**Powered partial hand prosthesis, index and thumb**

**Who and why**
- Adults who have lost the thumb and index finger of the right hand and can no longer pinch or hold.
- The buyer is a prosthetics clinic that fits each hand to one wearer, about 40 a year.

**What it must do**
- Pinch tip to tip, hold a key, and close round a handle. Opening and closing must not need the other hand or tie up the three remaining fingers.
- Lift 0.5 kg on the pad of either digit.
- Hold 50 N on the first phalanx of each digit with the power off. 50 N on a fingertip pad must break nothing.
- Go from open to shut in 1.5 s without load.
- Last 400 grips in a 12-hour day.

**Fit**
- Cast of the first wearer: 82 x 69 mm at the cuff, 70 x 48 mm at the wrist 147 mm further on, 80 x 36 mm across the hand.
- The wrist keeps its daily bending.
- Digits at most 28 mm wide; index at most 120 mm from its mount to its tip.
- At most 20 mm proud of the forearm, to go under a sleeve.
- Total mass 420 g.

**Supply**
- 7.4 V. Charges from the clinic's medical adaptor: 9.5 V, EIAJ-03 barrel plug, 4.75 x 1.7 mm. It must not move while charging.

**Environment and care**
- Sweat and splashes, no immersion. Skin contact to be assessed to ISO 10993.
- Put on and taken off with one hand.
- Battery and motors can be changed without scrapping the part that fits the arm.

**Cost**
- 6,000 euros a hand for materials and workshop, with its share of tooling.

**Design reasoning**

**What the loads ask**

Three load cases set the digits. A bag handle puts 50 N halfway along the first phalanx, 27.5 mm from the knuckle: 1.4 N m, held without current. Lifting 0.5 kg on the pad is the motor's case. The hardest is 50 N on the pad of the straight index. If the fingertip is linked to the knuckle, the pad, 78 mm out with the tip slightly bent, moves as if on a longer lever: 78 + 1.27 × 26 = 111 mm, or about 5.6 N m.

**Where the motors go**

Motors on the forearm, pulling cables, would lighten the hand. But a cable on the palm side runs about 26 mm from the wrist's axis, and 30 degrees of bending pulls it by 26 × 0.52 = 14 mm, which would work the fingers. So each digit carries its own motor: a 10 mm coreless gearmotor, 33 mm long, in a 12 mm aluminium tube.

A back-drivable gear train of the same ratio would need 1.4 N m / 1088 = 1.3 mN m at the motor to hold the bag. At 4.15 mN m per ampere that is 0.31 A in the motor for as long as the bag hangs. I use a worm instead. It walks round a fixed bronze segment on the knuckle pin. With a pitch diameter of 7.2 mm and module 0.8 its lead angle is 6.3 degrees, and together with its thrust face it locks down to a friction of about 0.06.

The overload puts 5.6 N m / 6.8 mm, about 820 N, on the teeth. The segment is part of a 17-tooth bronze wheel, 6 mm wide. I give it a throat that wraps round the worm, and make the steel thread thinner than the bronze teeth. I estimate 200 MPa at the roots, but 420 if one tip took it all, close to the 450 at which the bronze yields; how the teeth share the load is still to be tested. Two bronze guides take the worm's thrust, so none of it reaches the gearhead.

The motor at 0.47 A gives 4.15 mN m/A × 0.47 × 64 × 0.7 × 17 × 0.33 = 0.49 N m at the knuckle, and 0.74 N m at the 0.71 A limit. 17,000 rpm over 1088 is 94 degrees a second.

**The fingertip and the thumb**

A second motor for the middle joint needs 33 mm plus 9 mm for its worm. That is the whole 42 mm of the fingertip. So two bars cross from the carrier to the second phalanx and bend it from 12 to 125 degrees while the knuckle turns 91. Straight, stiff bars would pass every knock to the teeth. I cut bowed ones from 1.5 mm spring strip, 54 mm between eyes. With the finger shut, 50 N on the pad is 1.3 N m on two bars with a lever of about 4 mm: 160 N each. At 7 MPa per newton that is about 1,120 MPa, which strip of temper C1500 bears.

The thumb needs a second axis to change from pinch to key grip. A third motor costs money, mass and current for a movement made between grips. I let the other hand swing the thumb through 80 degrees against friction. The thumb is rolled 18 degrees, so the bag load tries to swing it with 50 N × sin 18° × 49 mm = 0.76 N m. Disc springs press two 12 mm friction discs with 890 N: 890 × 0.2 × 2 × 4.3 mm = 1.5 N m. A keyed washer keeps the swing from working the lock nut loose.

**Soft on the arm, stiff at the hand**

A rigid shell from cuff to knuckles would carry the digits well but lock the wrist. I use a silicone socket, 2.5 mm thick, cured round each wearer's cast, with a stiff frame that ends at the wrist. Four stainless anchors are cured into the silicone, and M4 screws tighten on steel spacers, so the nylon isn't squeezed.

Carbon would make the lighter frame, but each wearer would need a lay-up form and hours of handwork. At 40 different frames a year the cost aim decides for sintered nylon: plate beds, wire room and screw seats come out with it. I pay in mass.

The other processes follow the volume. Carriers and phalanges are milled from 7075, pins, worms and bushes turned, plates and bars laser cut. Silicone covers, liner and the rubber palm pad are moulded. Each cover has one mould for all wearers; liner and pad follow the cast and the frame, so how their moulds can be shared has to be worked out. Boxes are sintered nylon. Zippers, electrodes, gearmotors and battery are bought.

**Signals, current and water**

The remaining fingers must stay free, so pressure pads under them are out. Two electrodes on the forearm read the flexors and extensors. The controller box is 9 mm high and the battery box 13; stacked they make 22 mm, over the limit before any silicone. They sit side by side round the arm in pockets, with a wire gallery between them.

The board drives each motor through a current-limited bridge and stops it at a stall, so no encoder is needed; the phalanx lands on its carrier at both ends. A plugged-in adaptor holds the supply transistor off.

The motor wires cross the wrist unglued, in a wave: 98 mm of wire from the last glue point to the fork in the frame, about 60 mm away. At the knuckles the leads pass outside the carrier's cheek, about 9 mm behind the axis. Sealant closes the motors' lead ends, the plug notches and the boxes' rims. The pocket's zipper isn't watertight, so the gallery has a 2 mm drain.

**Putting it together and taking it apart**

Guides and worm enter each phalanx through a slot on the palm side; then the gearmotor's shaft is pushed through all three. The digits are built onto the frame, plugged in, and the frame is slid over the socket and screwed down. The liner is bonded in last. Afterwards the boxes are reached through the pocket's zipper. For a motor change the frame is unscrewed and the digit unplugged. The thumb's cover and core pull off; the index needs its fingertip, two bushes, sleeve and lid off first, and its carrier, under which the plug passes. The sealant over the motor is cut away.

**Check against the brief**

- Grips, and control that needs neither the other hand nor the three fingers: to be tested. Tips should meet at index 46, thumb 73, swing 4 degrees; the key grip at 51, 87.5 and −25; a handle is held at 84, 48 and 30.
- 0.5 kg on the pad: the thumb needs 4.9 N × 67 mm = 0.33 N m, met at rated torque. The straight index needs about 0.57 N m with its own weight, met only at peak current, for a short lift; then the worm holds.
- 50 N on the first phalanx, power off: about 200 N on the teeth, a quarter of what they are sized for. To be tested on the first hand.
- 50 N on the pad: to be tested. I expect no break, but standing on the open index it may leave a slight mark on the bronze flanks. The test must show that the worm still runs over it.
- Open to shut: met, 0.97 s for the index and 1.17 s for the thumb, of 1.5 s allowed; a fifth of the speed is left for friction and a low battery.
- 400 grips: 3 s of both motors at 0.47 A is 0.78 mAh, so 313 mAh, plus 15 mA for 12 hours, 180 mAh: 493 of 600. To be tested.
- Digit width: met, 24.5 of 28 mm at the index sleeve. Index length: met, 105.5 of 120 mm.
- Proud of the forearm: met, 1 + 2.5 + 13.5 = 17 of 20 mm over the battery, liner included, with the zipper pulls laid flat.
- Mass: missed. I estimate about 480 g against 420; the nylon frame and the silicone built up round zippers and anchors are the cause. The frame and the whole socket must be made thinner before the hand goes to the clinic, to lose 60 g and what the knuckle releases add; how far they can go before an anchor tears out or the frame gives under 50 N has to be worked out and tested.
- Supply: met, 7.4 V pack, EIAJ-03 socket, no movement while charging.
- Sweat and splashes: to be tested. The two motor plugs inside the frame aren't sealed themselves; they need a sealed sleeve or sealant, which isn't in the model yet.
- Skin contact to ISO 10993, wrist bending, one-handed fitting through the 120 mm zipper, and changing battery and motors: to be tested.
- Cost: not costed. The nylon frame, the shared moulds and the hand-set thumb serve it, but materials, hours and tooling share have to be added up against 6,000 euros before release.

Two more weak spots. The power switch is the only stop, and with the current off the worms still hold a caught finger. Before anyone wears the hand, both knuckles need a release, still to be worked out, that the other hand can work without current or tools and that doesn't let go under the 50 N bag. And the guide seats have just 0.8 mm of wall beside the slot, so the guides get a light press and retaining compound. The model still has the thick frame and socket, and its knuckles have no release.

design.py (build123d, millimetres) builds the pieces and their assembly, and ends with product, the parts list, where each made piece names the folder of its shop programs. Its other words: bodies: what moves as one, the first standing still; joins: how the copies of a body hold; joints: a tree, each at 0 in the pose drawn; holds_by: the pair that keeps a setting, or hand, or load; stops: copies that meet at the end of a range; loops: pins that close a linkage; couples: gears, screws, belts and cables; order: each copy with the way it comes from, and how far; show: about six seconds of the product at work; stands: false if it is held, hung or bolted down; mounted: what a wall, door or bench holds; yearly: how many are made in a year; spec: the ratings, loads, sizes and flows of such a product; drives: what moves each axis; tools: tool points with their payload; harnesses: wires and cables with their ends, holds and runs, cut to length; tolerances: datums, sizes and fits that matter, by piece. Part 1 of 3:

FILE: design.py
import functools
import math

from build123d import *


# ---------------------------------------------------------------- Socket and frame
# Rows: z, little-finger side, x of the deepest line, thumb side, palm, back, fullness, lean of the thumb side along y.
LIMB = [  # the cast of the arm and hand
    (-7, -42, 2, 40, -36, 33, 2.2, 0),
    (42, -39, 2, 40, -32, 30, 2.2, 0),
    (91, -36, 2, 37.5, -28, 27, 2.2, 0),
    (140, -33, 2, 37, -24, 24, 2.2, 0),
    (160, -39, 2, 41, -22, 21, 2.4, 0),
    (180, -36, 2, 44, -19, 17, 2.5, -1),
    (204, -30, 2, 44, -16, 14, 2.6, -3),
    (216, -27, 2, 40, -14, 12, 2.6, -3),
    (226, -25, 2, 33, -11, 10, 2.6, -2),
    (238, -23, 2, 21, -8, 7, 2.6, -1),
]
FRAME = [
    (124, -41, 2, 45, -32, 32, 2.2, -2),
    (141, -41, 2, 51, -31, 32, 2.2, -3),
    (160, -46, 2, 61, -29.5, 30, 2.3, -7),
    (176, -43, 2, 71, -26.5, 27, 2.3, -7),
    (189, -36, 6, 74, -24, 23.5, 2.3, -3),
    (200, -16, 22, 68, -22, 20.5, 2.3, -3),
    (212, 12, 38, 65, -19, 15, 2.5, -2),
    (224, 24, 48, 63, -18, 11, 2.6, 1),
    (238, 24, 48, 61, -17, 10, 2.6, 1),
]
# Swellings of the silicone: bearing from the palm toward the thumb (from, to, flank), z (from, to, flank), height.
SWELLS = [
    (24, 64, 50, 46, 106, 22, 10),  # controller
    (80, 130, 40, 26, 136, 22, 3.5),  # wire gallery
    (18, 60, 40, 16, 40, 16, 3),  # flexor electrode
    (130, 165, 35, 16, 40, 16, 3),  # extensor electrode
    (135, 176, 29, 50, 107, 18, 13.5),  # battery
]
PLIES = [  # more silicone on top of that, where something is cured in
    (-78, -42, 28, 14, 140, 12, 2),  # zipper
    (88, 114, 22, 24, 108, 14, 1.3),  # pocket zipper
    (28, 56, 22, 142, 168, 12, 2),  # anchor in the palm
    (124, 226, 22, 145, 181, 12, 2),  # anchors on the back
]
SOCKET_WALL, LINER_WALL, PAD_WALL, FRAME_WALL = 2.5, 1, 1.2, 3
LOFT_STEP, LOFT_POINTS, PAD_PARTING = 7, 40, 6
# Trim lines, as (x, z) seen from the palm.
CUFF_LINE = [(-56, 31), (5, 0), (58, 23)]
OPENING_LINE = [(-48, 194), (-36, 185), (-26, 180), (-15, 179), (-5, 184), (6, 198), (17, 208), (27, 217), (30, 225), (25, 242)]
FRAME_LINE = [(24, 240), (35, 226), (39, 215), (39, 204), (33, 195), (21, 186), (7, 176), (-7, 169), (-19, 167), (-29, 165), (-35, 158), (-33, 149),
              (-26, 142), (-16, 137), (-3, 135), (15, 135), (30, 133), (42, 132), (56, 135)]
PAD_LINE = [(-15, 164), (-19, 155), (-18, 144), (-11, 138), (2, 137), (21, 138), (35, 136), (48, 145), (58, 158), (63, 169), (61, 179), (54, 186),
            (43, 190), (32, 187), (17, 180), (4, 172), (-7, 166)]
HOLLOW_LINE = [(33, 142), (80, 142), (80, 215), (46, 220), (45, 200), (39, 190), (33, 184)]  # wire room in the frame
ANCHOR_SITES = [(161, 29), (149, 165), (159, 200), (175, 152)]  # z and bearing
ANCHOR_D, ANCHOR_FLANGE_D, ANCHOR_FLANGE, ANCHOR_H, ANCHOR_THREAD = 6, 18, 0.6, 3.4, 4
ANCHOR_KEYS, ANCHOR_KEY_D, ANCHOR_KEY_R, ANCHOR_COVER = 6, 3.5, 6, 0.8  # the silicone keys through the flange, and covers it on the skin's side
FRAME_SCREW_L, FRAME_SCREW_SEAT_D, PAD_HOLE_D = 6, 8.5, 9
SPACER_BORE, SPACER_L, SPACER_PLAY = 4.3, 3, 0.2  # in the frame's wall, so that the screw tightens on steel
FRAME_SCREW_Z = ANCHOR_H + SPACER_L
GALLERY_BEARINGS, GALLERY_Z = (57, 134), (20, 114)
RIB_SITES, RIB_T, RIB_L, RIB_SLIT = [(73, 91), (73, 119)], 3, 7, 2.2  # the battery's lead is pressed into these
GROOVE_W, GROOVE_FLOOR, GROOVE_TOP, PORT_Z, PORT_D = 5, 41, 153, 150, 5  # way of the motor leads past the wrist
BAY_W, BAY_FLOOR, BAY_Z = 14, 40.3, (108, 145)  # they lie loose in it, in a wave
DRAIN_SITE, DRAIN_D = (22, 122), 2  # at the foot of the gallery, on the back of the arm
LINER_BEARINGS, LINER_Z, LINER_TONGUE_W = (6, 194), (10, 120), 24

# ---------------------------------------------------------------- Zippers
ZIP_Z, ZIP_BEARING, ZIP_L = 21, -55, 120
POCKET_ZIP_Z, POCKET_ZIP_BEARING, POCKET_ZIP_L = 26, 105, 80
ZIP_SLIT, TAPE_W, TAPE_T, TAPE_DEPTH = 8, 24, 0.5, 1.5  # 8 of each tape lie within the wall
TAPE_DROP, POCKET_TAPE_DROP = 3, 1.5  # at their edges, as they follow it
TAPE_KEY_D, TAPE_KEY_X, TAPE_KEY_PITCH = 3, 8, 8  # punched, so that the silicone rivets the tapes
SLIDER_ROOM, FLAP_CUT, BED_T = 1.2, 0.6, 1.5  # behind the tapes
CHAIN_W, CHAIN_H, CHAIN_PITCH, CHAIN_SEAM, ZIP_STOP = 4.6, 1.2, 2.5, 0.4, 3
SLIDER_W, SLIDER_L, SLIDER_PLATE, BAIL_Z = 7.6, 11, 1, 2.3
PULL_W, PULL_L, PULL_T, PULL_ANGLE, POCKET_PULL_ANGLE = 5.5, 22, 1, 42, 4

# ---------------------------------------------------------------- Digits: origin on the knuckle, x along its pin, z along the tube, -y the palm
# 5 kg on the pad of the open index ask 5.5 N m, or 815 N of the teeth: about 200 MPa at their roots (420, were it all on one tip), where the
# bronze yields at 450. The flanks touch along 5 to 10 mm of line, with 385 MPa at the rated torque and 475 at the stall.
MODULE, TEETH, PRESSURE_ANGLE, BACKLASH = 0.8, 17, 25, 0.06
WORM_PITCH_D, WORM_L, WORM_CHAMFER, THREAD_T = 7.2, 6, 0.8, 1.15  # the steel thread is thinner than the bronze teeth
LEAD = math.pi * MODULE
LEAD_ANGLE = math.degrees(math.atan(MODULE / WORM_PITCH_D))  # 6.3 degrees: with its thrust face the worm locks down to a friction of 0.06
FLANK = math.tan(math.radians(PRESSURE_ANGLE))
WORM_D, WORM_ROOT_D = WORM_PITCH_D + 2 * MODULE, WORM_PITCH_D - 2.5 * MODULE
WORM_GAP = LEAD - THREAD_T - 2.5 * MODULE * FLANK
PITCH_R = MODULE * TEETH / 2
TUBE_Y = PITCH_R + WORM_PITCH_D / 2
THROAT_R, GAP_R = WORM_PITCH_D / 2 - MODULE, WORM_PITCH_D / 2 + 1.25 * MODULE  # tips and roots of the segment, about the worm's axis
GAP_ANGLES = [360 / TEETH * (k - 0.5) for k in range(8)]
SEGMENT_D, SEGMENT_W, SEGMENT_FLAT, SEGMENT_FRONT, SEGMENT_BORE = 15.8, 6, 2.7, 5.7, 3.1
SEGMENT_SCREWS, SEGMENT_SCREW_L, SEGMENT_SCREW_SUNK, SEGMENT_TAP, SEGMENT_DRILL = (-3.2, 3.2), 8, 0.2, 3.7, 4.4
MOTOR_D, MOTOR_L, GEARHEAD_L, MOTOR_Z = 10, 17, 16, 9
MOTOR_END = MOTOR_Z + GEARHEAD_L + MOTOR_L
# The journals have 0.035 a side. The set screw moves the gearhead 0.028 at most, toward the back, where the teeth push the shaft too.
SHAFT_D, SHAFT_FLAT, SHAFT_END_D, SHAFT_L, SHAFT_PLAY, WORM_PLAY = 3, 1.1, 2, 15, 0.07, 0.04  # the flat ends before both journals
OUTPUT_D, OUTPUT_T, OUTPUT_Z = 7, 1.5, 4  # the last planet carrier in the gearhead
GUIDE_D, GUIDE_T, GUIDE_SEAT_D, GUIDE_SEAT_L, END_PLAY = 5.6, 1, 5, 2.3, 0.03  # the end guide's flange is faced to give this play
GUIDE_PRESS, GUIDE_BAND = 0.015, (-0.003, 0.005)  # H7/p6, with retaining compound: the seats have 0.8 of wall beside the slot
WORM_ROOM = WORM_L / 2 + END_PLAY + GUIDE_T
TUBE_D, TAIL, TAIL_R, LUG_R = 12, 6.4, 2, 8
RING_Z, RING_W, RING_DEPTH = 5.5, 0.4, 0.2  # the seam round the back of the knuckle end
GUSSET_Z, GUSSET_ANGLE, HEAD_D = 16, 48, 36
SEAT_STEP_D, SEAT_STEP = 9.8, 0.6  # run-out of the motor seat
SLOT_W, SLOT_Y, SLOT_Z, SLOT_R = 9.6, 7.1, 8.2, 2  # guides and worm go in through the slot
SET_SCREW_D, SET_SCREW_L, SET_SCREW_Z, SET_SPOT_D = 2, 3, 11.5, 3
LEAD_HOLE_D, LEAD_HOLE_Z, LEAD_GROOVE_W, LEAD_GROOVE_R = 5.8, 44.2, 1.8, 7.45  # the motor's plug passes the hole
LEAD_D, LEAD_R, POTTING_L = 1.3, (0.5, 6.7), 6  # the leads arch from the motor's middle to the tube's outside, in sealant
INDEX_LEAD_BEARING, THUMB_LEAD_BEARING = 50, 130  # round the tube from +x
INDEX_L, TUBE_L, INDEX_RANGE, THUMB_RANGE = 55, 58.5, 91, 110
PIN_D, PIN_PLAY, PIN_HEAD_D, PIN_HEAD, PIN_END = 3, 0.05, 5, 0.6, 0.9
CLIP_GROOVE_D, CLIP_D, CLIP_T = 1.9, 4.5, 0.5  # DIN 6799
BUSH_D, BUSH_L, BUSH_FLANGE_D, SIDE_PLAY = 4.5, 2.8, 6, 0.05
PRESS, BUSH_PRESS, CORE_PRESS, STRETCH, LEAD_IN = 0.03, 0.02, 0.05, 0.8, 0.3
FORK_W, FORK_GAP = 19, 15.2
BUSH_FLANGE = (FORK_GAP - TUBE_D) / 2 - SIDE_PLAY
BUSH_FLANGE_BAND = 0.02  # the flanges set the hinges' side play
KNUCKLE_H, FLOOR_T, FOOT_FRONT, FOOT_BACK, CHEEK_R, EAR_R = 8.5, 2, 6, 12.5, 4, 2.6
# The tail lands on the carrier's floor when open, the flats of the lugs on its front edge when shut; the motor stalls there.
INDEX_LUG, THUMB_LUG = (round((KNUCKLE_H - FLOOR_T) * math.sin(a) + FOOT_FRONT * math.cos(a), 2) for a in map(math.radians, (INDEX_RANGE, THUMB_RANGE)))
PEDESTAL_Y = (-SEGMENT_FRONT, 5.8)  # the segment is screwed down on it
FOOT_X = (FORK_GAP + SEGMENT_W) / 4
FOOT_SCREWS, FOOT_SCREW_D, INDEX_SCREW_L, THUMB_SCREW_L = [(-FOOT_X, -2.5), (FOOT_X, -2.5), (0, 9.5)], 2, 8, 5
M2_CORE, M2_CLEAR, M2_SINK_D = 1.6, 2.2, 4.5
CARRIER_PIVOT, DISTAL_PIVOT, MIDDLE_OPEN = (6.5, 7.5), (-4, 7.5), 12  # (y, z) of the bar's eyes; the middle joint with the finger open
# Strip of temper C1500: 7 MPa for each newton of pull; 50 N on the pad give 550 MPa with the finger hooked, 1130 with it shut.
BAR_T, BAR_W, EYE_R, EYE_BLEND, BOW_R, BOW_ANGLE, BAR_TOP = 1.5, 1.9, 2.5, 2, 22, 30, 6
BAR_X = FORK_GAP / 2 - BAR_T / 2 - SIDE_PLAY
# Each hollow pin is screwed to its bar with 600 N (0.25 N m), twice what keeps it seated under the 162 N that the bar pulls at most.
BAR_PIN_D, BAR_PIN_PLAY, BAR_PIN_HEAD_D, BAR_PIN_HEAD, BAR_PIN_BORE = 3.2, 0.06, 4, 0.5, 2.05
BAR_PIN_FLOAT = 0.15  # the pin is so much longer than the cheek is thick, so that its screw never clamps the anodised cheek
BAR_PIN_L = (FORK_W - FORK_GAP) / 2 + BAR_PIN_FLOAT
EYE_D, BAR_SCREW_L = 2, 4  # M2
BAR_SCREW_BAND = 0.05  # on the length: the tips run close past the flats of the first phalanx
DISTAL_R, CROTCH_Z, BRIDGE_Z, BRIDGE_Y, SHOULDER_R = 3.5, 11, 13.5, 4, 4
TANG_W, TANG_Z, TANG_R = 4, 22, 2
DEFLECTOR_W, DEFLECTOR_Y, DEFLECTOR_Z = 6, 1.5, 7.2
RELIEF_D, RELIEF_Y, RELIEF_DEPTH = 8, -8, 0.8  # in the crotch's edge, for the tube when the finger is shut
LID_R, LID_PLUG, LID_HOLE_D, PLUG_PLAY = 7, 4, 4.6, 0.05
CORE_D, TIP_CORE_Z, THUMB_CORE_Z, CORE_PLUG, GLUE_GAP = 12, 36, 76, 9, 0.15
# Covers: (radius, z) from the open end to the tip.
TIP_COVER = [(8.6, BRIDGE_Z), (10.2, 19), (10.6, 26), (9.4, 33), (5.4, 39.5), (0, 42)]
THUMB_COVER = [(7.4, GUSSET_Z), (7.4, 28), (7.7, 48), (8.3, 67), (7.9, 73), (5, 78.5), (0, 80)]
THUMB_COVER_SHIFT = (-0.5, 0.5)  # thicker over the leads
DIMPLE_Z, DIMPLE_L, DIMPLE_W, DIMPLE_FLOOR = (28, 47), 6, 2.4, (6.3, 6.5)
SEAM_H, SEAM_ANGLE, SEAM_END = 0.2, 5, 62  # along the middle of the thumb's cover
SLEEVE = [  # about the tube's axis
    (13, -10, 0, 10.5, -11, 8.5, 2.6, 0),
    (17, -12, 0, 12.5, -11.5, 10, 2.4, 0),
    (27, -12, 0, 12.5, -11.5, 10.5, 2.4, 0),
    (39, -11.5, 0, 12, -11, 9.5, 2.4, 0),
    (47, -10.5, 0, 11, -10, 8.5, 2.6, 0),
]
SLEEVE_BEVEL = [(-7, 47), (-11.5, 34)]  # (y, z): the tip closes against it
BAR_WAY_W, BAR_WAY_Y = 16, (-8.6, 4.3)

# ---------------------------------------------------------------- Mounts and thumb pivot
PLATE_T, ROOF_T, PLATE_WAY = 3, 3, 38  # the index plate lies under the frame's roof
INDEX_PLATE_W, INDEX_PLATE_L, INDEX_PLATE_R, INDEX_WIRE_HOLE, WIRE_HOLE_D, WIRE_SLIT = 16, 17.5, 3, (11.5, 4), 3, 2
PLUG_HOLE, PLUG_HOLE_D = (6.4, 4), 5.8  # a digit's plug passes here, under the carrier's foot
GROMMET = (3.9, 0.6, WIRE_HOLE_D + 0.4, 3, 0.1, 1.7)  # flange, its thickness, shank, its length, lead-in, bore
FOOT_MID = (FOOT_BACK - FOOT_FRONT) / 2
TONGUE_W, TONGUE_L, TONGUE_KEYS, TONGUE_KEY_D, BOSS_FACE = 12, 26, (14, 21), 4, 7
SEAT_X, SEAT_UP, SEAT_ASIDE, SEAT_ROLL, SEAT_R = 13, 3, 1, 18, 2
BRACKET_T = 4.5  # the lug bears 5 kg on the thumb's pad, against which the wearer's own fingers squeeze
BRACKET_Z = PLATE_T - BRACKET_T
BRACKET_WIRE_HOLE, BRACKET_EAR_R = (-11.5, 4), 2.8
STUD_D, STUD_HEAD_D, STUD_HEAD, STUD_THREAD, STUD_L, STUD_FLATS, KEY_PLAY = 5, 8, 1.5, 4, 19.6, 4.1, 0.2
DISC_D, DISC_BORE, DISC_T, WASHER_T, NUT_H = TONGUE_W, 5.2, 0.8, 1.5, 5
# Three nested pairs, set to 72% of their cone, press with 890 N: 1.5 N m at a friction of 0.2, where 5 kg on the thumb ask 0.8.
SPRING_D, SPRING_BORE, SPRING_T, SPRING_FREE, SPRING_H, SPRING_PAIRS = 10, 4.2, 0.6, 0.85, 0.67, 3
PAIR_H = SPRING_H + SPRING_T
TONGUE_Z = PLATE_T + DISC_T
WASHER_Z = TONGUE_Z + PLATE_T + DISC_T
FLATS_Z, JOURNAL_Z = WASHER_Z - 0.5, WASHER_Z + WASHER_T - 0.4
NUT_Z = WASHER_Z + WASHER_T + SPRING_PAIRS * PAIR_H
NUT_CAP_D, NUT_CAP_H, NUT_CAP_R, NUT_CAP_BORE, NUT_CAP_DEPTH = 6, 2.8, 1, 3.9, 2
STOP_PIN_D, STOP_PIN_SEAT, STOP_PIN_L, STOP_R, HORN_R, HORN_W = 3.18, 3.15, 7.94, 7.8, 8.6, 3  # dowel pin 1/8 x 5/16 inch
BOSS_WIRE_HOLE = (6, 15)  # aside of the pivot and above the bracket
BUNG_D, BUNG_L = PLUG_HOLE_D + 0.4, 5  # shuts that hole round the thumb's lead

# ---------------------------------------------------------------- Electrics: x across, y toward the hand, z out of the arm
CONTROL_SITE, BATTERY_SITE, ELECTRODE_SITES = (75, 34), (78, 161), [(27, 34), (27, 153)]  # z and bearing
BOX_W, BOX_L, BOX_H, BOX_R, BOX_EDGE, BOX_WALL, BOX_FLOOR = 29, 64, 9, 4, 2, 1.2, 1
BOARD_W, BOARD_L, BOARD_T, BOARD_R, BOARD_Z = 26, 61, 1, 2.5, 2.2
BOARD_TOP = BOARD_Z + BOARD_T
BOX_SCREWS, BOX_SCREW_L, BOSS_D, INSERT_D, INSERT_L = [(-9.3, -26.8), (-9.3, 26.8), (5.3, 8.4)], 6, 5.5, 3, 3
PLUGS = {"J1": (0, 8), "J2": (-22, 7), "J3": (19, 5)}  # y along the board's edge and width of the plug: battery, electrodes, motors
PLUG_NOTCH_W, PLUG_NOTCH_H, PLUG_H, PLUG_ROOM, PLUG_PROUD = 6, 3.8, 2.9, 1, 0.2
SEAL_T, SEAL_LAP, BUNDLE_D = 2.2, 1, {"J1": 1.9, "J2": 2.1, "J3": 1.7}  # sealant over the plugs and round their wires
BEZEL_AT, BEZEL_TURN, BEZEL_W, BEZEL_L, BEZEL_TOP = (0.5, -13.5), 13, 10.5, 23, 13.2
BUTTON_Y, JACK_Y, LAMP_AT = 5, -6.5, (3, -0.6)
BUTTON_D, BUTTON_H, BUTTON_R, BUTTON_DEPTH, BUTTON_TRAVEL, BUTTON_SUNK = 7.5, 2.6, 0.8, 1.8, 1.5, 0.5
BUTTON_Z = BEZEL_TOP - BUTTON_SUNK - BUTTON_H  # the bezel keeps a table top off the button
SWITCH_W, SWITCH_H, STEM_D, STEM_W, STEM_PRESS, JACK_W, LAMP_D = 5.8, 5.3, 2.5, 2, 0.08, 7, 2
GASKET_T, GASKET_LAP, GASKET_GRIP = 1, 2, 0.4
PACK_W, PACK_L, PACK_H = 26, 52, 10
CASE_W, CASE_L, CASE_H, CASE_END, CATCH_W, CATCH_L, CATCH_T, BARB = 29, 59, 13, 1.7, 8, 9.5, 0.9, 0.6
PACK_LEAD_Y, PACK_LEAD_Z = -8, BOX_FLOOR + PLUG_NOTCH_H / 2
ELECTRODE_W, ELECTRODE_L, ELECTRODE_H, ELECTRODE_SUNK, ELECTRODE_RIM = 14, 22, 4.5, 3.2, 1.5
CHANNELS = [(-1.5, 20), (-0.8, 14)]  # z and slope of the ways for the electrodes' leads, which follow the arm's curve

# ---------------------------------------------------------------- Pose
INDEX_MOUNT = Pos(49, -7, 225.5) * Rot(0, 8, 0) * Rot(0, 0, 16.5) * Rot(11, 0, 0)
PIVOT_AT, SWING_BEARING, SWING_TILT, TONGUE_TURN = (73.5, -17, 173.5), -66, 7, 25
INDEX_FLEX, SWING_RANGE = 15, (-45, 35)

UP = (Align.CENTER, Align.CENTER, Align.MIN)
DOWN = (Align.CENTER, Align.CENTER, Align.MAX)


# ================================================================ Geometry
def sin(a):
    return math.sin(math.radians(a))


def cos(a):
    return math.cos(math.radians(a))


def turned(p, a):
    return (p[0] * cos(a) - p[1] * sin(a), p[0] * sin(a) + p[1] * cos(a))


def row_at(rows, z):
    """The row at z, on curves that pass through the given rows without overshooting them."""
    rates = [[(v - u) / (b[0] - a[0]) for u, v in zip(a, b)] for a, b in zip(rows, rows[1:])]
    slopes = [rates[0], *([2 * p * q / (p + q) if p * q > 0 else 0 for p, q in zip(a, b)] for a, b in zip(rates, rates[1:])), rates[-1]]
    k = max(0, min(sum(r[0] <= z for r in rows) - 1, len(rows) - 2))
    h = rows[k + 1][0] - rows[k][0]
    t = (z - rows[k][0]) / h
    return [(1 + 2 * t) * (1 - t) ** 2 * a + t * (1 - t) ** 2 * h * p + t * t * (3 - 2 * t) * b + t * t * (t - 1) * h * q
            for a, b, p, q in zip(rows[k], rows[k + 1], slopes[k], slopes[k + 1])]


def plateau(v, start, end, flank):
    return (1 + cos(180 * min(max(start - v, v - end, 0) / flank, 1))) / 2


def skin(rows, z, bearing, out=0.0, layers=()):
    """A point of the surface through the rows, standing out from it by out and by the layers of swellings."""
    _, x0, xm, x1, y0, y1, n, lean = row_at(rows, z)
    full = (abs(sin(bearing)) ** n + abs(cos(bearing)) ** n) ** (-1 / n)
    u, v = full * sin(bearing), -full * cos(bearing)
    arm = Vector(u * ((x1 - xm if u > 0 else xm - x0) + out), v * ((y1 - y0) / 2 + out) + lean * max(u, 0) ** 2)
    angle = math.degrees(math.atan2(arm.X, -arm.Y))
    rise = sum(sum((h * plateau((angle - a0 + af) % 360, af, a1 - a0 + af, af) * plateau(z, z0, z1, zf)) ** 4 for a0, a1, af, z0, z1, zf, h in swells) ** 0.25
               for swells in layers)
    return Vector(xm, (y0 + y1) / 2, z) + arm + arm.normalized() * rise


def body(rows, out=0.0, layers=(), step=LOFT_STEP):
    """The smooth solid through the rows."""
    z0, z1 = rows[0][0], rows[-1][0]
    count = round((z1 - z0) / step)
    rings = [[skin(rows, z0 + (z1 - z0) * i / count, 360 * k / LOFT_POINTS - 90, out, layers) for k in range(LOFT_POINTS)] for i in range(count + 1)]
    return Solid.make_loft([Wire([Edge.make_spline(ring, periodic=True, parameters=list(range(LOFT_POINTS + 1)))]) for ring in rings])


@functools.cache
def limb_body():
    return body(LIMB)


@functools.cache
def socket_body():
    return body(LIMB, SOCKET_WALL, (SWELLS, PLIES))


@functools.cache
def frame_body():
    return body(FRAME, step=5)


def site(z, bearing):
    """The plane that touches the limb there: y toward the hand, z outward."""
    up = skin(LIMB, z + 1, bearing) - skin(LIMB, z - 1, bearing)
    normal = (skin(LIMB, z, bearing + 1) - skin(LIMB, z, bearing - 1)).cross(up)
    return Plane(skin(LIMB, z, bearing), x_dir=up.cross(normal), z_dir=normal)


def zip_line(z, bearing, length):
    """Where a zipper lies on the outside of the socket: y along it, z outward."""
    start, end = (skin(LIMB, z + f * length, bearing, SOCKET_WALL, (SWELLS, PLIES)) for f in (0, 0.85))
    normal = site(z + length / 2, bearing).x_dir.cross(end - start)
    return Plane(start, x_dir=(end - start).cross(normal), z_dir=normal).location


def hull(*circles):
    """The face that a band round these circles (u, v, radius) encloses; they are listed anticlockwise, and a corner has radius 0."""
    spans = []
    for (u0, v0, r0), (u1, v1, r1) in zip(circles, (*circles[1:], circles[0])):
        side = math.degrees(math.atan2(v1 - v0, u1 - u0) - math.acos((r0 - r1) / math.hypot(u1 - u0, v1 - v0)))
        spans.append(((u0 + r0 * cos(side), v0 + r0 * sin(side)), (u1 + r1 * cos(side), v1 + r1 * sin(side)), side))
    edges = []
    for (u, v, r), before, after in zip(circles, (spans[-1], *spans), spans):
        if r:
            mid = before[2] + (after[2] - before[2]) % 360 / 2
            edges.append(Edge.make_three_point_arc(before[1], (u + r * cos(mid), v + r * sin(mid)), after[0]))
        edges.append(Edge.make_line(after[0], after[1]))
    return Face(Wire(edges))


def sector(bearings, heights):
    """A wedge about the forearm's middle."""
    a, b = bearings
    with BuildPart() as wedge:
        with BuildSketch(Plane.XY.offset(heights[0])):
            Polygon((LIMB[0][2], 0), *[(LIMB[0][2] + 90 * sin(t), -90 * cos(t)) for t in (a + (b - a) * k / 4 for k in range(5))], align=None)
        extrude(amount=heights[1] - heights[0])
    return wedge.part


def bar_span(knuckle, middle):
    """From the bar's eye on the carrier to its eye on the second phalanx, as (y, z)."""
    y, z = turned(DISTAL_PIVOT, middle)
    y, z = turned((y + TUBE_Y, z + INDEX_L), knuckle)
    return y - CARRIER_PIVOT[0], z - CARRIER_PIVOT[1]


BAR_L = math.hypot(*bar_span(0, MIDDLE_OPEN))


def middle_angle(knuckle):
    """The crossed four-bar: on average 1.25 degrees of the middle joint to each of the knuckle."""
    y, z = turned(CARRIER_PIVOT, -knuckle)
    y, z, crank = y - TUBE_Y, z - INDEX_L, math.hypot(*DISTAL_PIVOT)
    inner = math.acos((y * y + z * z + crank ** 2 - BAR_L ** 2) / (2 * crank * math.hypot(y, z)))
    return math.degrees(math.atan2(z, y) - inner - math.atan2(DISTAL_PIVOT[1], DISTAL_PIVOT[0])) % 360


# ================================================================ Places
ALONG_X, AGAINST_X, FLIP = Rot(0, 90, 0), Rot(0, -90, 0), Rot(180, 0, 0)
INDEX_CARRIER = INDEX_MOUNT * Pos(0, 0, KNUCKLE_H)
INDEX = INDEX_CARRIER * Rot(INDEX_FLEX, 0, 0)
MIDDLE = INDEX * Pos(0, TUBE_Y, INDEX_L)
MIDDLE_FLEX = middle_angle(INDEX_FLEX)
DISTAL = MIDDLE * Rot(MIDDLE_FLEX, 0, 0)
BARS = INDEX_CARRIER * Pos(0, *CARRIER_PIVOT) * Rot(-math.degrees(math.atan2(*bar_span(INDEX_FLEX, MIDDLE_FLEX))), 0, 0)
SWING = Pos(*PIVOT_AT) * Rot(0, 0, SWING_BEARING) * Rot(0, SWING_TILT, 0)
TONGUE = SWING * Rot(0, 0, TONGUE_TURN)
SEAT = Pos(SEAT_X, -SEAT_ASIDE, SEAT_UP) * ALONG_X * Rot(0, 0, SEAT_ROLL - 90) * Pos(0, -FOOT_MID, 0)  # the carrier's foot on the bracket
THUMB_MOUNT = SWING * SEAT
THUMB = THUMB_MOUNT * Pos(0, 0, KNUCKLE_H)
CONTROL = site(*CONTROL_SITE).location
BEZEL = Pos(*BEZEL_AT) * Rot(0, 0, BEZEL_TURN)
BATTERY = site(*BATTERY_SITE).location
ELECTRODES = [site(*s).location for s in ELECTRODE_SITES]
RIBS = [site(*s).location for s in RIB_SITES]
ANCHORS = [site(*s).offset(ANCHOR_COVER).location for s in ANCHOR_SITES]
PAD_HOLE = tuple((ANCHORS[0] * Pos(0, 0, FRAME_SCREW_Z + 2)).position)[::2]
ZIP, POCKET_ZIP = zip_line(ZIP_Z, ZIP_BEARING, ZIP_L), zip_line(POCKET_ZIP_Z, POCKET_ZIP_BEARING, POCKET_ZIP_L)
SLIDERS = [z * Pos(0, ZIP_STOP + SLIDER_L / 2, 0) for z in (ZIP, POCKET_ZIP)]
PULLS = [s * Pos(0, -1.6, BAIL_Z) * Rot(-angle, 0, 0) for s, angle in zip(SLIDERS, (PULL_ANGLE, POCKET_PULL_ANGLE))]
BOSS_HOLE = TONGUE * Pos(-BOSS_FACE, *BOSS_WIRE_HOLE) * ALONG_X
PORT = Pos(GROOVE_FLOOR - 1, 0, PORT_Z) * Rot(0, 55, 0)


# ================================================================ Socket, frame and pad
def socket_trims():
    """What is cut away at the cuff and at the finger opening."""
    with BuildPart() as trims:
        with BuildSketch(Plane.XZ):
            with BuildLine():
                ThreePointArc(*CUFF_LINE)
                Polyline(CUFF_LINE[-1], (CUFF_LINE[-1][0], -10), (CUFF_LINE[0][0], -10), CUFF_LINE[0])
            make_face()
        extrude(amount=60, both=True)
        with BuildSketch(Plane.XZ):
            with BuildLine():
                Spline(*OPENING_LINE)
                Polyline(OPENING_LINE[-1], (OPENING_LINE[0][0], OPENING_LINE[-1][1]), OPENING_LINE[0])
            make_face()
        extrude(amount=60, both=True)
    return trims.part


def case_body(width, length, height, inset=0.0):
    """The outside of a box for the forearm, or the room within it."""
    with BuildPart() as case:
        with BuildSketch(Plane.XY.offset(BOX_FLOOR if inset else 0)):
            RectangleRounded(width - 2 * inset, length - 2 * inset, BOX_R - inset)
        extrude(amount=height - (BOX_FLOOR + inset if inset else 0))
        fillet(case.edges().group_by(Axis.Z)[-1], BOX_EDGE - inset)
    return case.part


def tape_body(length, drop, thickness=TAPE_T, wider=0.0):
    """A zipper's tapes: flat in the slit, sloping away beside it."""
    edge = TAPE_W / 2 + wider
    top = [(-edge, -drop), (-ZIP_SLIT / 2, 0), (ZIP_SLIT / 2, 0), (edge, -drop)]
    with BuildPart() as band:
        with BuildSketch(Plane.XZ.offset(wider)):
            with Locations((0, -TAPE_DEPTH)):
                Polygon(*[(x, z - thickness) for x, z in top], *top[::-1], align=None)
        extrude(amount=-length - 2 * wider)
    return band.part


def gallery():
    """The wire room under the pocket's zipper; two ribs and a bed for the tapes are left standing in it."""
    with BuildPart() as rib:
        with Locations((0, 0, 0.3)):
            Box(RIB_T, RIB_L, 15, align=UP)
            Box(RIB_T, RIB_SLIT, RIB_SLIT + 0.4, align=UP, mode=Mode.SUBTRACT)
    with BuildPart() as room:
        add(body(LIMB, 0, [SWELLS]))
        add(sector(GALLERY_BEARINGS, GALLERY_Z), mode=Mode.INTERSECT)
        with Locations(*RIBS):
            add(rib.part, mode=Mode.SUBTRACT)
        add(POCKET_ZIP * Pos(0, 0, BED_T) * tape_body(POCKET_ZIP_L, POCKET_TAPE_DROP, TAPE_T + 2 * BED_T, BED_T), mode=Mode.SUBTRACT)
    return room.part


def seal_strip(bottom):
    """Along the controller's side, over its three plugs."""
    ends = [y + side * (width / 2 + PLUG_ROOM + SEAL_LAP) for y, width in PLUGS.values() for side in (1, -1)]
    with BuildPart() as strip:
        with Locations((BOX_W / 2, min(ends), bottom)):
            Box(SEAL_T, max(ends) - min(ends), BOARD_TOP + PLUG_NOTCH_H - bottom, align=Align.MIN)
    return strip.part


def socket_pockets():
    """The dummies over which the silicone is formed: boxes, electrodes and wire ways."""
    pockets = [gallery()]
    for place, size in ((CONTROL, (BOX_W, BOX_L, BOX_H)), (BATTERY, (CASE_W, CASE_L, CASE_H))):
        with BuildPart() as dummy:
            add(case_body(*size))
            extrude(dummy.faces().sort_by(Axis.Z)[0], amount=6)
            if place is CONTROL:
                with BuildSketch(Plane(BEZEL)):
                    RectangleRounded(BEZEL_W, BEZEL_L, 1)
                extrude(amount=BEZEL_TOP + 3)
                add(seal_strip(-6))
        pockets.append(place * dummy.part)
    with BuildPart() as electrode:
        with BuildSketch():
            RectangleRounded(ELECTRODE_W - STRETCH, ELECTRODE_L - STRETCH, 3)
        extrude(amount=ELECTRODE_SUNK, both=True)
    for place, side, (z, slope) in zip(ELECTRODES, (1, -1), CHANNELS):
        with BuildPart() as channel:
            with Locations(Pos(side * (ELECTRODE_W / 2 + 4), 0, z) * Rot(0, side * slope, 0)):
                Box(12, GROOVE_W, 6)
        pockets += [place * electrode.part, place * channel.part]
    with BuildPart() as way:
        with BuildSketch(Plane.YZ.offset(BAY_FLOOR)):
            with Locations((0, sum(BAY_Z) / 2)):
                RectangleRounded(BAY_W, BAY_Z[1] - BAY_Z[0], 5)
        extrude(amount=-8)
        with Locations((GROOVE_FLOOR, 0, BAY_Z[1] - 1)):
            Box(8, GROOVE_W + 1, PORT_Z - BAY_Z[1] + 1, align=(Align.MAX, Align.CENTER, Align.MIN))
        with Locations(PORT):
            Cylinder(PORT_D / 2, 20)
    with BuildPart() as drain:
        with Locations(site(*DRAIN_SITE)):
            Cylinder(DRAIN_D / 2, 20)
    return [*pockets, way.part, drain.part]


def zip_slit():
    """The slider runs on a flap of the wall, which is cut free along one edge and keeps it off the skin."""
    with BuildPart() as slit:
        with BuildSketch(Plane.XZ.offset(-ZIP_L)):
            with Locations((-ZIP_SLIT / 2, -TAPE_DEPTH - TAPE_T - SLIDER_ROOM)):
                Rectangle(ZIP_SLIT, 6, align=Align.MIN)
                Rectangle(FLAP_CUT, 6, align=(Align.MIN, Align.CENTER))
        extrude(amount=ZIP_L + ZIP_Z)
    return ZIP * slit.part


def pocket_slit():
    with BuildPart() as slit:
        with Locations((0, POCKET_ZIP_L / 2, -TAPE_DEPTH)):
            Box(ZIP_SLIT, POCKET_ZIP_L, 7)
    return POCKET_ZIP * slit.part


@functools.cache
def make_socket():
    with BuildPart() as socket:
        add(socket_body())
        add(limb_body(), mode=Mode.SUBTRACT)
        add(socket_trims(), mode=Mode.SUBTRACT)
        for pocket in (*socket_pockets(), zip_slit(), pocket_slit(), ZIP * tapes(ZIP_L, TAPE_DROP), POCKET_ZIP * tapes(POCKET_ZIP_L, POCKET_TAPE_DROP)):
            add(pocket, mode=Mode.SUBTRACT)
        with Locations(*ANCHORS):
            add(anchor_body(FRAME_SCREW_Z), mode=Mode.SUBTRACT)
    return socket.part


def liner_outline():
    with BuildPart() as outline:
        add(sector(LINER_BEARINGS, LINER_Z))
        with BuildSketch(Plane.YZ.offset(25)):
            with Locations((0, LINER_Z[1])):
                SlotOverall(2 * (GROOVE_TOP + 5 - LINER_Z[1]), LINER_TONGUE_W, rotation=90)
        extrude(amount=30)
        with BuildSketch(*[Plane(place) for place in ELECTRODES]):  # stretched round the electrodes
            RectangleRounded(ELECTRODE_W - 2 * ELECTRODE_RIM - GASKET_GRIP, ELECTRODE_L - 2 * ELECTRODE_RIM - GASKET_GRIP, 1.3)
        extrude(amount=5, both=True, mode=Mode.SUBTRACT)
    return outline.part


def make_pocket_liner():
    with BuildPart() as liner:
        add(limb_body())
        add(liner_outline(), mode=Mode.INTERSECT)
        add(body(LIMB, -LINER_WALL), mode=Mode.SUBTRACT)
    return liner.part


def frame_hollow():
    """The wire room between socket and frame; a block is left round the thumb plate."""
    with BuildPart() as room:
        add(body(FRAME, -FRAME_WALL, step=5))
        with BuildSketch(Plane.XZ):
            Polygon(*HOLLOW_LINE, align=None)
        extrude(amount=50, both=True, mode=Mode.INTERSECT)
        with Locations(TONGUE * Pos(-BOSS_FACE - FRAME_WALL, 0, 0)):
            Box(30, 80, 100, align=(Align.MIN, Align.CENTER, Align.CENTER), mode=Mode.SUBTRACT)
        with Locations(TONGUE * Pos(0, -5, TONGUE_Z + PLATE_T / 2)):
            Box(2 * TONGUE_L + 4, TONGUE_W + 16, PLATE_T + 9, mode=Mode.SUBTRACT)
    return room.part


def make_frame():
    with BuildPart() as frame:
        add(frame_body())
        with BuildSketch(Plane.XZ):
            with BuildLine():
                Spline(*FRAME_LINE)
                Polyline(FRAME_LINE[-1], (90, FRAME_LINE[-1][1]), (90, FRAME_LINE[0][1]), FRAME_LINE[0])
            make_face()
        extrude(amount=50, both=True, mode=Mode.INTERSECT)
        # Faces of the two mounts
        with Locations(INDEX_MOUNT):
            Box(80, 80, 30, align=UP, mode=Mode.SUBTRACT)
        with Locations(TONGUE * Pos(-BOSS_FACE, 0, 0)):
            Box(30, 80, 70, align=(Align.MIN, Align.CENTER, Align.CENTER), mode=Mode.SUBTRACT)
        add(socket_body(), mode=Mode.SUBTRACT)
        add(frame_hollow(), mode=Mode.SUBTRACT)
        # Beds of the plates, screw holes, wire holes, seats of the anchors
        with BuildSketch(Plane(INDEX_MOUNT).offset(-ROOF_T)):
            with Locations((0, FOOT_MID)):
                RectangleRounded(INDEX_PLATE_W + 2 * GLUE_GAP, INDEX_PLATE_L + 2 * GLUE_GAP, INDEX_PLATE_R)
        extrude(amount=-PLATE_WAY, mode=Mode.SUBTRACT)
        with Locations(*[INDEX_MOUNT * Pos(*p) for p in FOOT_SCREWS]):
            Cylinder(1.3, ROOF_T + 1, align=DOWN, mode=Mode.SUBTRACT)
        with BuildSketch(Plane(INDEX_MOUNT)):
            with Locations(INDEX_WIRE_HOLE):
                Circle(WIRE_HOLE_D / 2)
            with Locations(PLUG_HOLE):
                Circle(PLUG_HOLE_D / 2)
                Rectangle(INDEX_WIRE_HOLE[0] - PLUG_HOLE[0], WIRE_SLIT, align=(Align.MIN, Align.CENTER))
        extrude(amount=-14, mode=Mode.SUBTRACT)
        with Locations(TONGUE * Pos(0, 0, TONGUE_Z + PLATE_T / 2)):
            Box(2 * TONGUE_L, TONGUE_W + 2 * GLUE_GAP, PLATE_T + 2 * GLUE_GAP, mode=Mode.SUBTRACT)
        with Locations(BOSS_HOLE):
            Cylinder(PLUG_HOLE_D / 2, 24, mode=Mode.SUBTRACT)
        with Locations(*ANCHORS):
            Cylinder((ANCHOR_D + SPACER_PLAY) / 2, FRAME_SCREW_Z, align=UP, mode=Mode.SUBTRACT)
        with Locations(*[a * Pos(0, 0, FRAME_SCREW_Z) for a in ANCHORS]):
            Cylinder(FRAME_SCREW_SEAT_D / 2, 6, align=UP, mode=Mode.SUBTRACT)
    return frame.part


def pad_outline():
    with BuildPart() as outline:
        with BuildSketch(Plane.XZ.offset(PAD_PARTING)):
            with BuildLine():
                Spline(*PAD_LINE, periodic=True)
            make_face()
            with Locations(PAD_HOLE):
                Circle(PAD_HOLE_D / 2, mode=Mode.SUBTRACT)
        extrude(amount=34)
    return outline.part


def make_palm_pad():
    with BuildPart() as pad:
        add(body(FRAME, PAD_WALL, step=5))
        add(pad_outline(), mode=Mode.INTERSECT)
        add(frame_body(), mode=Mode.SUBTRACT)
    return pad.part


def anchor_body(height):
    with BuildPart() as anchor:
        with BuildSketch():
            Circle(ANCHOR_FLANGE_D / 2)
            with PolarLocations(ANCHOR_KEY_R, ANCHOR_KEYS):
                Circle(ANCHOR_KEY_D / 2, mode=Mode.SUBTRACT)
        extrude(amount=ANCHOR_FLANGE)
        Cylinder(ANCHOR_D / 2, height, align=UP)
    return anchor.part


def make_anchor():
    with BuildPart() as anchor:  # primed and cured in, flush with the outside
        add(anchor_body(ANCHOR_H))
        Hole(ANCHOR_THREAD / 2)
    return anchor.part


# ================================================================ Zippers (bought)
def tapes(length, drop):
    with BuildPart() as tape:
        add(tape_body(length, drop))
        with Locations((0, length / 2)):
            with GridLocations(2 * TAPE_KEY_X, TAPE_KEY_PITCH, 2, length // TAPE_KEY_PITCH):
                Hole(TAPE_KEY_D / 2)
    return tape.part


def zipper(length, drop):
    with BuildPart() as tape:
        add(tapes(length, drop))
        count = int((length - 2 * ZIP_STOP) / CHAIN_PITCH) - 1
        with BuildSketch(Plane.XY.offset(-TAPE_DEPTH)):
            with Locations((0, length / 2)):
                Rectangle(CHAIN_W / 3, length - ZIP_STOP)
            with Locations(*[(side * CHAIN_W / 4, length / 2 + side * CHAIN_PITCH / 4) for side in (1, -1)]):
                with GridLocations(0, CHAIN_PITCH, 1, count):
                    Rectangle(CHAIN_W / 2, CHAIN_PITCH * 0.6)
            with Locations((0, ZIP_STOP / 2), (0, length - ZIP_STOP / 2)):
                Rectangle(SLIDER_W, ZIP_STOP)
        extrude(amount=CHAIN_H)
        with Locations((0, length / 2)):
            Box(CHAIN_SEAM, length - 2 * ZIP_STOP, 10, mode=Mode.SUBTRACT)
    return tape.part


def make_zipper():
    return zipper(ZIP_L, TAPE_DROP)


def make_pocket_zipper():
    return zipper(POCKET_ZIP_L, POCKET_TAPE_DROP)


def make_slider():
    with BuildPart() as slider:
        with BuildSketch(Plane.XY.offset(0.05 - TAPE_DEPTH)):
            RectangleRounded(SLIDER_W, SLIDER_L, 0.8)
        extrude(amount=CHAIN_H + 1.2)
        fillet(slider.edges().group_by(Axis.Z)[-1], 0.6)
        with Locations((0, 0, -TAPE_DEPTH)):
            Box(CHAIN_W + 0.1, SLIDER_L, CHAIN_H + 0.05, align=UP, mode=Mode.SUBTRACT)
        with BuildSketch(Plane.XY.offset(-0.05 - TAPE_DEPTH - TAPE_T)):  # the bottom plate, and the web between the two halves
            RectangleRounded(SLIDER_W, SLIDER_L, 0.8)
        extrude(amount=-SLIDER_PLATE)
        Box(CHAIN_SEAM - 0.1, SLIDER_L / 2, TAPE_DEPTH + SLIDER_PLATE, align=DOWN)
        with BuildSketch(Plane.YZ):
            with Locations((0, BAIL_Z)):
                RectangleRounded(8, 4.4, 1.6)
                RectangleRounded(5.6, 2.4, 0.8, mode=Mode.SUBTRACT)
        extrude(amount=1, both=True)
    return slider.part


def make_pull():
    with BuildPart() as pull:
        with BuildSketch():
            with Locations((0, 0.6 - PULL_L / 2)):
                RectangleRounded(PULL_W, PULL_L, 1)
            with Locations((0, -3.8)):
                RectangleRounded(PULL_W - 2.4, 6.4, 0.5, mode=Mode.SUBTRACT)
            with Locations((0, 4.3 - PULL_L)):
                RectangleRounded(PULL_W - 2, 5, 0.5, mode=Mode.SUBTRACT)
        extrude(amount=PULL_T / 2, both=True)
        Cylinder(1.15, 2.2, rotation=(0, 90, 0))
    return pull.part


# ================================================================ Digits
def carrier_profile():
    return hull((-FOOT_FRONT, -KNUCKLE_H, 0), (FOOT_BACK, -KNUCKLE_H, 0), (FOOT_BACK, FLOOR_T - KNUCKLE_H, 0),
                (*CARRIER_PIVOT, EAR_R), (CHEEK_R - FOOT_FRONT, 0, CHEEK_R))


def make_carrier():
    floor = FLOOR_T - KNUCKLE_H
    with BuildPart() as carrier:
        with BuildSketch(Plane.YZ):
            add(carrier_profile())
        extrude(amount=FORK_W / 2, both=True)
        with Locations((0, 0, floor)):
            Box(FORK_GAP, 40, 30, align=UP, mode=Mode.SUBTRACT)
        with Locations((0, sum(PEDESTAL_Y) / 2, floor)):
            Box(SEGMENT_W, PEDESTAL_Y[1] - PEDESTAL_Y[0], -floor - SEGMENT_FLAT, align=UP)
        with BuildSketch(Plane.YZ):
            Circle(PIN_D / 2)
            with Locations(CARRIER_PIVOT):
                Circle(BAR_PIN_D / 2)
        extrude(amount=FORK_W, both=True, mode=Mode.SUBTRACT)
        with Locations(*[(*p, floor) for p in FOOT_SCREWS]):
            CounterSinkHole(M2_CLEAR / 2, M2_SINK_D / 2, FLOOR_T, 90)
        with Locations(*[Pos(0, y, -KNUCKLE_H) * FLIP for y in SEGMENT_SCREWS]):
            CounterSinkHole(M2_CLEAR / 2, M2_SINK_D / 2 + SEGMENT_SCREW_SUNK, KNUCKLE_H, 90)
    return carrier.part


def head_section(lug):
    """Across the knuckle end of a first phalanx: round at the back, flat at the sides."""
    return hull((-TUBE_D / 2, -lug, 0), (TUBE_D / 2, -lug, 0), (0, TUBE_Y, TUBE_D / 2))


GUSSET_FOOT = GUSSET_Z - (HEAD_D - TUBE_D) / 2 / math.tan(math.radians(GUSSET_ANGLE))
SET_SPOT_Y = TUBE_Y - MOTOR_D / 2 - SET_SCREW_L


def worm_room():
    """Open to the palm side, round at the back, and shut at both ends by the phalanx's own walls."""
    with BuildPart() as room:
        extrude(hull((-SLOT_W / 2, 0, 0), (SLOT_W / 2, 0, 0), (0, TUBE_Y, SLOT_W / 2)), amount=WORM_ROOM, both=True)
        fillet([e for e in room.edges().filter_by(Plane.XY) if e.center().Y > 1], SLOT_R)
    return room.part


def first_phalanx(lug, lead_bearing, hinges):
    tube = Pos(0, TUBE_Y, 0)
    with BuildPart() as phalanx:
        with BuildSketch(Plane.XY.offset(-TAIL)):
            add(head_section(lug))
        extrude(amount=TAIL + TUBE_L)
        fillet(phalanx.edges().group_by(Axis.Z)[0].sort_by(Axis.Y)[1:], TAIL_R)
        # Tube and gusset
        with BuildSketch(Plane.XZ.offset(-TUBE_Y)):
            Polygon((HEAD_D / 2, GUSSET_FOOT), (HEAD_D / 2, TUBE_L), (TUBE_D / 2, TUBE_L), (TUBE_D / 2, GUSSET_Z), align=None)
        revolve(axis=Axis((0, TUBE_Y, 0), (0, 0, 1)), mode=Mode.SUBTRACT)
        # Round of the lugs, the worm's room, and the slot for the segment
        with BuildSketch(Plane.YZ):
            with Locations((-lug, -TAIL)):
                Rectangle(2 * LUG_R, 2 * LUG_R)
            with Locations((LUG_R - lug, LUG_R - TAIL)):
                Circle(LUG_R, mode=Mode.SUBTRACT)
        extrude(amount=TUBE_D, both=True, mode=Mode.SUBTRACT)
        add(worm_room(), mode=Mode.SUBTRACT)
        with BuildSketch(Plane.XZ.offset(-SLOT_Y)):
            with Locations((0, SLOT_Z)):
                RectangleRounded(SLOT_W, 20, SLOT_R, align=(Align.CENTER, Align.MAX))
        extrude(amount=SLOT_Y + LUG_R, mode=Mode.SUBTRACT)
        # Motor seat 10 H7 and both guide seats 5 H7, in one line
        with Locations(tube * Pos(0, 0, TUBE_L)):
            CounterSinkHole(MOTOR_D / 2, MOTOR_D / 2 + LEAD_IN, TUBE_L - MOTOR_Z - SEAT_STEP, 90)
            Hole(SEAT_STEP_D / 2, TUBE_L - MOTOR_Z)
            Hole(GUIDE_SEAT_D / 2)
        # Seam
        with BuildSketch(Plane.XY.offset(RING_Z)):
            with Locations((0, TUBE_Y)):
                Rectangle(2 * TUBE_D, TUBE_D, align=(Align.CENTER, Align.MIN))
                Circle(TUBE_D / 2 - RING_DEPTH, mode=Mode.SUBTRACT)
                with GridLocations(2 * (TUBE_D - RING_DEPTH), 0, 2, 1):
                    Circle(TUBE_D / 2)
        extrude(amount=-RING_W, mode=Mode.SUBTRACT)
        # Set screw, lead hole, bush seats
        with Locations(Pos(0, SET_SPOT_Y, SET_SCREW_Z) * Rot(90, 0, 0)):
            Cylinder(SET_SPOT_D / 2, 5, align=UP, mode=Mode.SUBTRACT)
            Hole(SET_SCREW_D / 2, SET_SCREW_L + 1)
        with Locations(tube * Pos(0, 0, LEAD_HOLE_Z) * Rot(0, 0, lead_bearing) * ALONG_X):
            Cylinder(LEAD_HOLE_D / 2, TUBE_D, align=UP, mode=Mode.SUBTRACT)
        with BuildSketch(Plane.YZ):
            with Locations(*hinges):
                Circle(BUSH_D / 2)
        extrude(amount=TUBE_D, both=True, mode=Mode.SUBTRACT)
    return phalanx.part


INDEX_HINGES, THUMB_HINGES = [(0, 0), (TUBE_Y, INDEX_L)], [(0, 0)]


def make_index_phalanx():
    return first_phalanx(INDEX_LUG, INDEX_LEAD_BEARING, INDEX_HINGES)


def make_thumb_phalanx():
    return first_phalanx(THUMB_LUG, THUMB_LEAD_BEARING, THUMB_HINGES)


def distal_profile():
    return hull((0, 0, DISTAL_R), (BRIDGE_Y, BRIDGE_Z, 0), (0, TANG_Z, TANG_R), (*DISTAL_PIVOT, EAR_R))

def make_second_phalanx():
    with BuildPart() as distal:
        with BuildSketch(Plane.YZ):
            add(distal_profile())
            Circle(PIN_D / 2, mode=Mode.SUBTRACT)
            with Locations(DISTAL_PIVOT):
                Circle(BAR_PIN_D / 2, mode=Mode.SUBTRACT)
        extrude(amount=FORK_W / 2, both=True)
        with BuildSketch(Plane.XZ):
            RectangleRounded(FORK_W, 2 * BRIDGE_Z, SHOULDER_R)
            Rectangle(TANG_W, 3 * TANG_Z)
        extrude(amount=10, both=True, mode=Mode.INTERSECT)
        # The fork's gap, with the deflector left standing in it
        with BuildSketch(Plane.XY.offset(CROTCH_Z)):
            Rectangle(FORK_GAP, 20)
            with Locations((0, DEFLECTOR_Y)):
                Rectangle(DEFLECTOR_W, 10, align=(Align.CENTER, Align.MIN), mode=Mode.SUBTRACT)
        extrude(amount=-20, mode=Mode.SUBTRACT)
        with Locations((0, 0, DEFLECTOR_Z)):
            Box(FORK_GAP, 20, 20, align=DOWN, mode=Mode.SUBTRACT)
        with Locations((0, RELIEF_Y, CROTCH_Z)):
            Cylinder(RELIEF_D / 2, RELIEF_DEPTH, align=UP, mode=Mode.SUBTRACT)
    return distal.part


def thread_side(z, depth, side):
    """Along the worm, where a flank of its thread lies, with the backlash: z beside the worm's axis, and depth from it toward the knuckle."""
    return MODULE / 2 * math.atan2(z, depth) + side * ((THREAD_T + BACKLASH) / 2 + (WORM_PITCH_D / 2 - math.hypot(z, depth)) * FLANK)


def flank_point(z, depth, side):
    """The point of the segment that this point of the thread touches: there their normal passes through the pitch point."""
    r = math.hypot(z, depth)
    along = (depth - WORM_PITCH_D / 2) / (MODULE / 2 * z / r ** 2 + side * FLANK * depth / r)
    return Vector(*turned((TUBE_Y - depth, along), math.degrees((thread_side(z, depth, side) - along) / PITCH_R)), z)


def gap_side(z, side, steps=6):
    """One side of the tooth gap on +x, z from the middle of the face: its corner at the root, then the flank outward."""
    tip, root = (math.sqrt(r * r - z * z) for r in (WORM_D / 2, GAP_R))
    corner = Vector(*turned((TUBE_Y - root, 0), math.degrees(thread_side(z, tip, side) / PITCH_R)), z)
    return [corner, *(flank_point(z, tip + (THROAT_R - 0.1 - tip) * k / steps, side) for k in range(steps + 1))]


def tooth_gap():
    """What the worm's thread sweeps out as it rolls through."""
    sections = []
    for k in range(-6, 7):
        low, high = (gap_side(k / 6 * (SEGMENT_W / 2 + 0.1), side) for side in (-1, 1))
        mouth = [p + Vector(1, 0, 0) for p in (high[-1], low[-1])]
        sections.append(Wire([*Wire.make_polygon([low[1], low[0], high[0], high[1]], close=False).edges(), Edge.make_spline(high[1:]),
                              *Wire.make_polygon([high[-1], *mouth, low[-1]], close=False).edges(), Edge.make_spline(low[:0:-1])]))
    return Solid.make_loft(sections)


def make_gear_segment():
    gap = tooth_gap()
    with BuildPart() as segment:  # hard-drawn CuSn8; a throated wheel, whose teeth wrap round the worm and bear across their face
        with BuildSketch(Plane.XZ):
            Rectangle(SEGMENT_D / 2, SEGMENT_W, align=(Align.MIN, Align.CENTER))
            with Locations((TUBE_Y, 0)):
                Circle(THROAT_R, mode=Mode.SUBTRACT)
        revolve(axis=Axis.Z)
        for angle in GAP_ANGLES:
            add(Rot(0, 0, angle) * gap, mode=Mode.SUBTRACT)
        with Locations(*[end * Pos(0, 0, SEGMENT_W / 2) for end in (Location(), FLIP)]):
            CounterSinkHole(SEGMENT_BORE / 2, SEGMENT_BORE / 2 + LEAD_IN, SEGMENT_W, 90)
        with Locations((0, -SEGMENT_FLAT, 0)):
            Box(20, 10, 10, align=(Align.CENTER, Align.MAX, Align.CENTER), mode=Mode.SUBTRACT)
        with Locations((-SEGMENT_FRONT, 0, 0)):
            Box(10, 20, 10, align=(Align.MAX, Align.CENTER, Align.CENTER), mode=Mode.SUBTRACT)
        with Locations(*[Pos(x, -SEGMENT_FLAT, 0) * Rot(90, 0, 0) for x in SEGMENT_SCREWS]):
            Hole(FOOT_SCREW_D / 2, SEGMENT_TAP)
            Hole(M2_CORE / 2, SEGMENT_DRILL)
    return segment.part


def make_worm():
    flare = (WORM_D / 2 + 0.1 - WORM_ROOT_D / 2) * FLANK
    with BuildPart() as groove:  # one turn, right-handed, starting on the segment's side
        with BuildLine() as turn:
            Helix(LEAD, LEAD, WORM_PITCH_D / 2)
        with BuildSketch(Plane.XZ):
            Polygon((WORM_ROOT_D / 2, -WORM_GAP / 2), (WORM_D / 2 + 0.1, -WORM_GAP / 2 - flare),
                    (WORM_D / 2 + 0.1, WORM_GAP / 2 + flare), (WORM_ROOT_D / 2, WORM_GAP / 2), align=None)
        sweep(path=turn.line, is_frenet=True)
    with BuildPart() as worm:  # hardened and polished; its room is packed with PTFE grease
        with BuildSketch(Plane.XZ):
            half = [(0, WORM_L / 2), (WORM_ROOT_D / 2 + 0.1, WORM_L / 2), (WORM_D / 2, WORM_L / 2 - WORM_CHAMFER)]
            Polygon(*[(r, -z) for r, z in half], *half[::-1], align=None)
        revolve(axis=Axis.Z)
        for k in range(-2, 2):
            add(Pos(0, 0, k * LEAD) * Rot(0, 0, -90) * groove.part, mode=Mode.SUBTRACT)
        with BuildSketch():  # slides on the flat of the shaft
            Circle((SHAFT_D + WORM_PLAY) / 2)
            with Locations((SHAFT_FLAT + WORM_PLAY / 2, 0)):
                Rectangle(SHAFT_D, SHAFT_D, align=(Align.MIN, Align.CENTER), mode=Mode.SUBTRACT)
        extrude(amount=WORM_L, both=True, mode=Mode.SUBTRACT)
    return worm.part


def flanged(flange_d, flange_t, shank_d, shank_l, lead_in, bore=0.0):
    """A turned piece with its flange below z = 0 and a chamfered shank above."""
    with BuildPart() as piece:
        Cylinder(flange_d / 2, flange_t, align=DOWN)
        Cylinder(shank_d / 2, shank_l, align=UP)
        chamfer(piece.edges().sort_by(Axis.Z)[-1], lead_in)
        if bore:
            with Locations(Pos(0, 0, -flange_t) * FLIP):
                CounterSinkHole(bore / 2, bore / 2 + lead_in, counter_sink_angle=90)
    return piece.part


GUIDE, END_GUIDE = ((GUIDE_D, GUIDE_T, GUIDE_SEAT_D + GUIDE_PRESS, GUIDE_SEAT_L, 0.2, bore) for bore in (SHAFT_D, SHAFT_END_D))
BUSH = (BUSH_FLANGE_D, BUSH_FLANGE, BUSH_D + BUSH_PRESS, BUSH_L, LEAD_IN, PIN_D)
CLIP_Z, CLIP_GROOVE = FORK_W + SIDE_PLAY, CLIP_T + 0.05
HINGE_PIN = (PIN_HEAD_D, PIN_HEAD, PIN_D - PIN_PLAY, CLIP_Z + CLIP_GROOVE + PIN_END, LEAD_IN)


def make_thrust_guide():
    return flanged(*GUIDE)


def make_end_guide():
    return flanged(*END_GUIDE)


def make_hinge_bush():
    return flanged(*BUSH)


def make_bar_pin():
    with BuildPart() as pin:  # turns in the greased, hard-anodised cheek; a screw through it draws its end against the bar's eye
        Cylinder(BAR_PIN_HEAD_D / 2, BAR_PIN_HEAD, align=DOWN)
        Cylinder((BAR_PIN_D - BAR_PIN_PLAY) / 2, BAR_PIN_L, align=UP)
        Hole(BAR_PIN_BORE / 2)
    return pin.part


def make_hinge_pin():
    with BuildPart() as pin:
        add(flanged(*HINGE_PIN))
        with BuildSketch(Plane.XY.offset(CLIP_Z)):
            Circle(PIN_D)
            Circle(CLIP_GROOVE_D / 2, mode=Mode.SUBTRACT)
        extrude(amount=CLIP_GROOVE, mode=Mode.SUBTRACT)
    return pin.part


def make_motor_seal():
    inner, outer = LEAD_R
    with BuildPart() as seal:  # fills the tube over the motor's shut end, and the lead hole; it is cut out when the motor is changed
        with Locations(Pos(0, 0, LEAD_HOLE_Z) * ALONG_X):
            Cylinder(LEAD_HOLE_D / 2, TUBE_D, align=UP)
        Cylinder(TUBE_D / 2, TUBE_L, align=UP, mode=Mode.INTERSECT)
        Cylinder(MOTOR_D / 2 - 0.05, MOTOR_END, align=UP, mode=Mode.SUBTRACT)
        with Locations((0, 0, MOTOR_END)):
            Cylinder(MOTOR_D / 2, POTTING_L, align=UP)
        with Locations(Pos((inner + outer) / 2, 0, MOTOR_END) * Rot(90, 0, 0)):
            Torus((outer - inner) / 2, LEAD_D / 2, mode=Mode.SUBTRACT)
    return seal.part


def bar_outline():
    """From the eye on the carrier along y to the eye on the second phalanx; the bow stands out toward +x, the back."""
    rise, run = BOW_R * (1 - cos(BOW_ANGLE)), BOW_R * sin(BOW_ANGLE)
    foot = BAR_L - BAR_TOP - 4 * run
    with BuildSketch() as outline:
        with BuildLine():
            Line((0, 0), (0, foot))
            RadiusArc((0, foot), (rise, foot + run), BOW_R)
            RadiusArc((rise, foot + run), (rise, foot + 3 * run), -BOW_R)
            RadiusArc((rise, foot + 3 * run), (0, BAR_L - BAR_TOP), BOW_R)
            Line((0, BAR_L - BAR_TOP), (0, BAR_L))
            offset(amount=BAR_W / 2)
        make_face()
        with Locations((0, 0), (0, BAR_L)):
            Circle(EYE_R)
        necks = [v for v in outline.vertices() for y in (0, BAR_L) if abs(math.hypot(v.X, v.Y - y) - EYE_R) < 0.001 and abs(v.X) < BAR_W]
        fillet(necks, EYE_BLEND)
    return outline.sketch


def make_spring_bar():
    with BuildPart() as bar:  # cut from strip, since spring wire can't be bent to eyes that fit
        extrude(bar_outline(), amount=BAR_T, dir=(0, 0, 1))
        with Locations((0, 0), (0, BAR_L)):
            Hole(EYE_D / 2)
    return bar.part


LID_SEAT = TUBE_L - INDEX_L
LID_RIM_R = 5.6
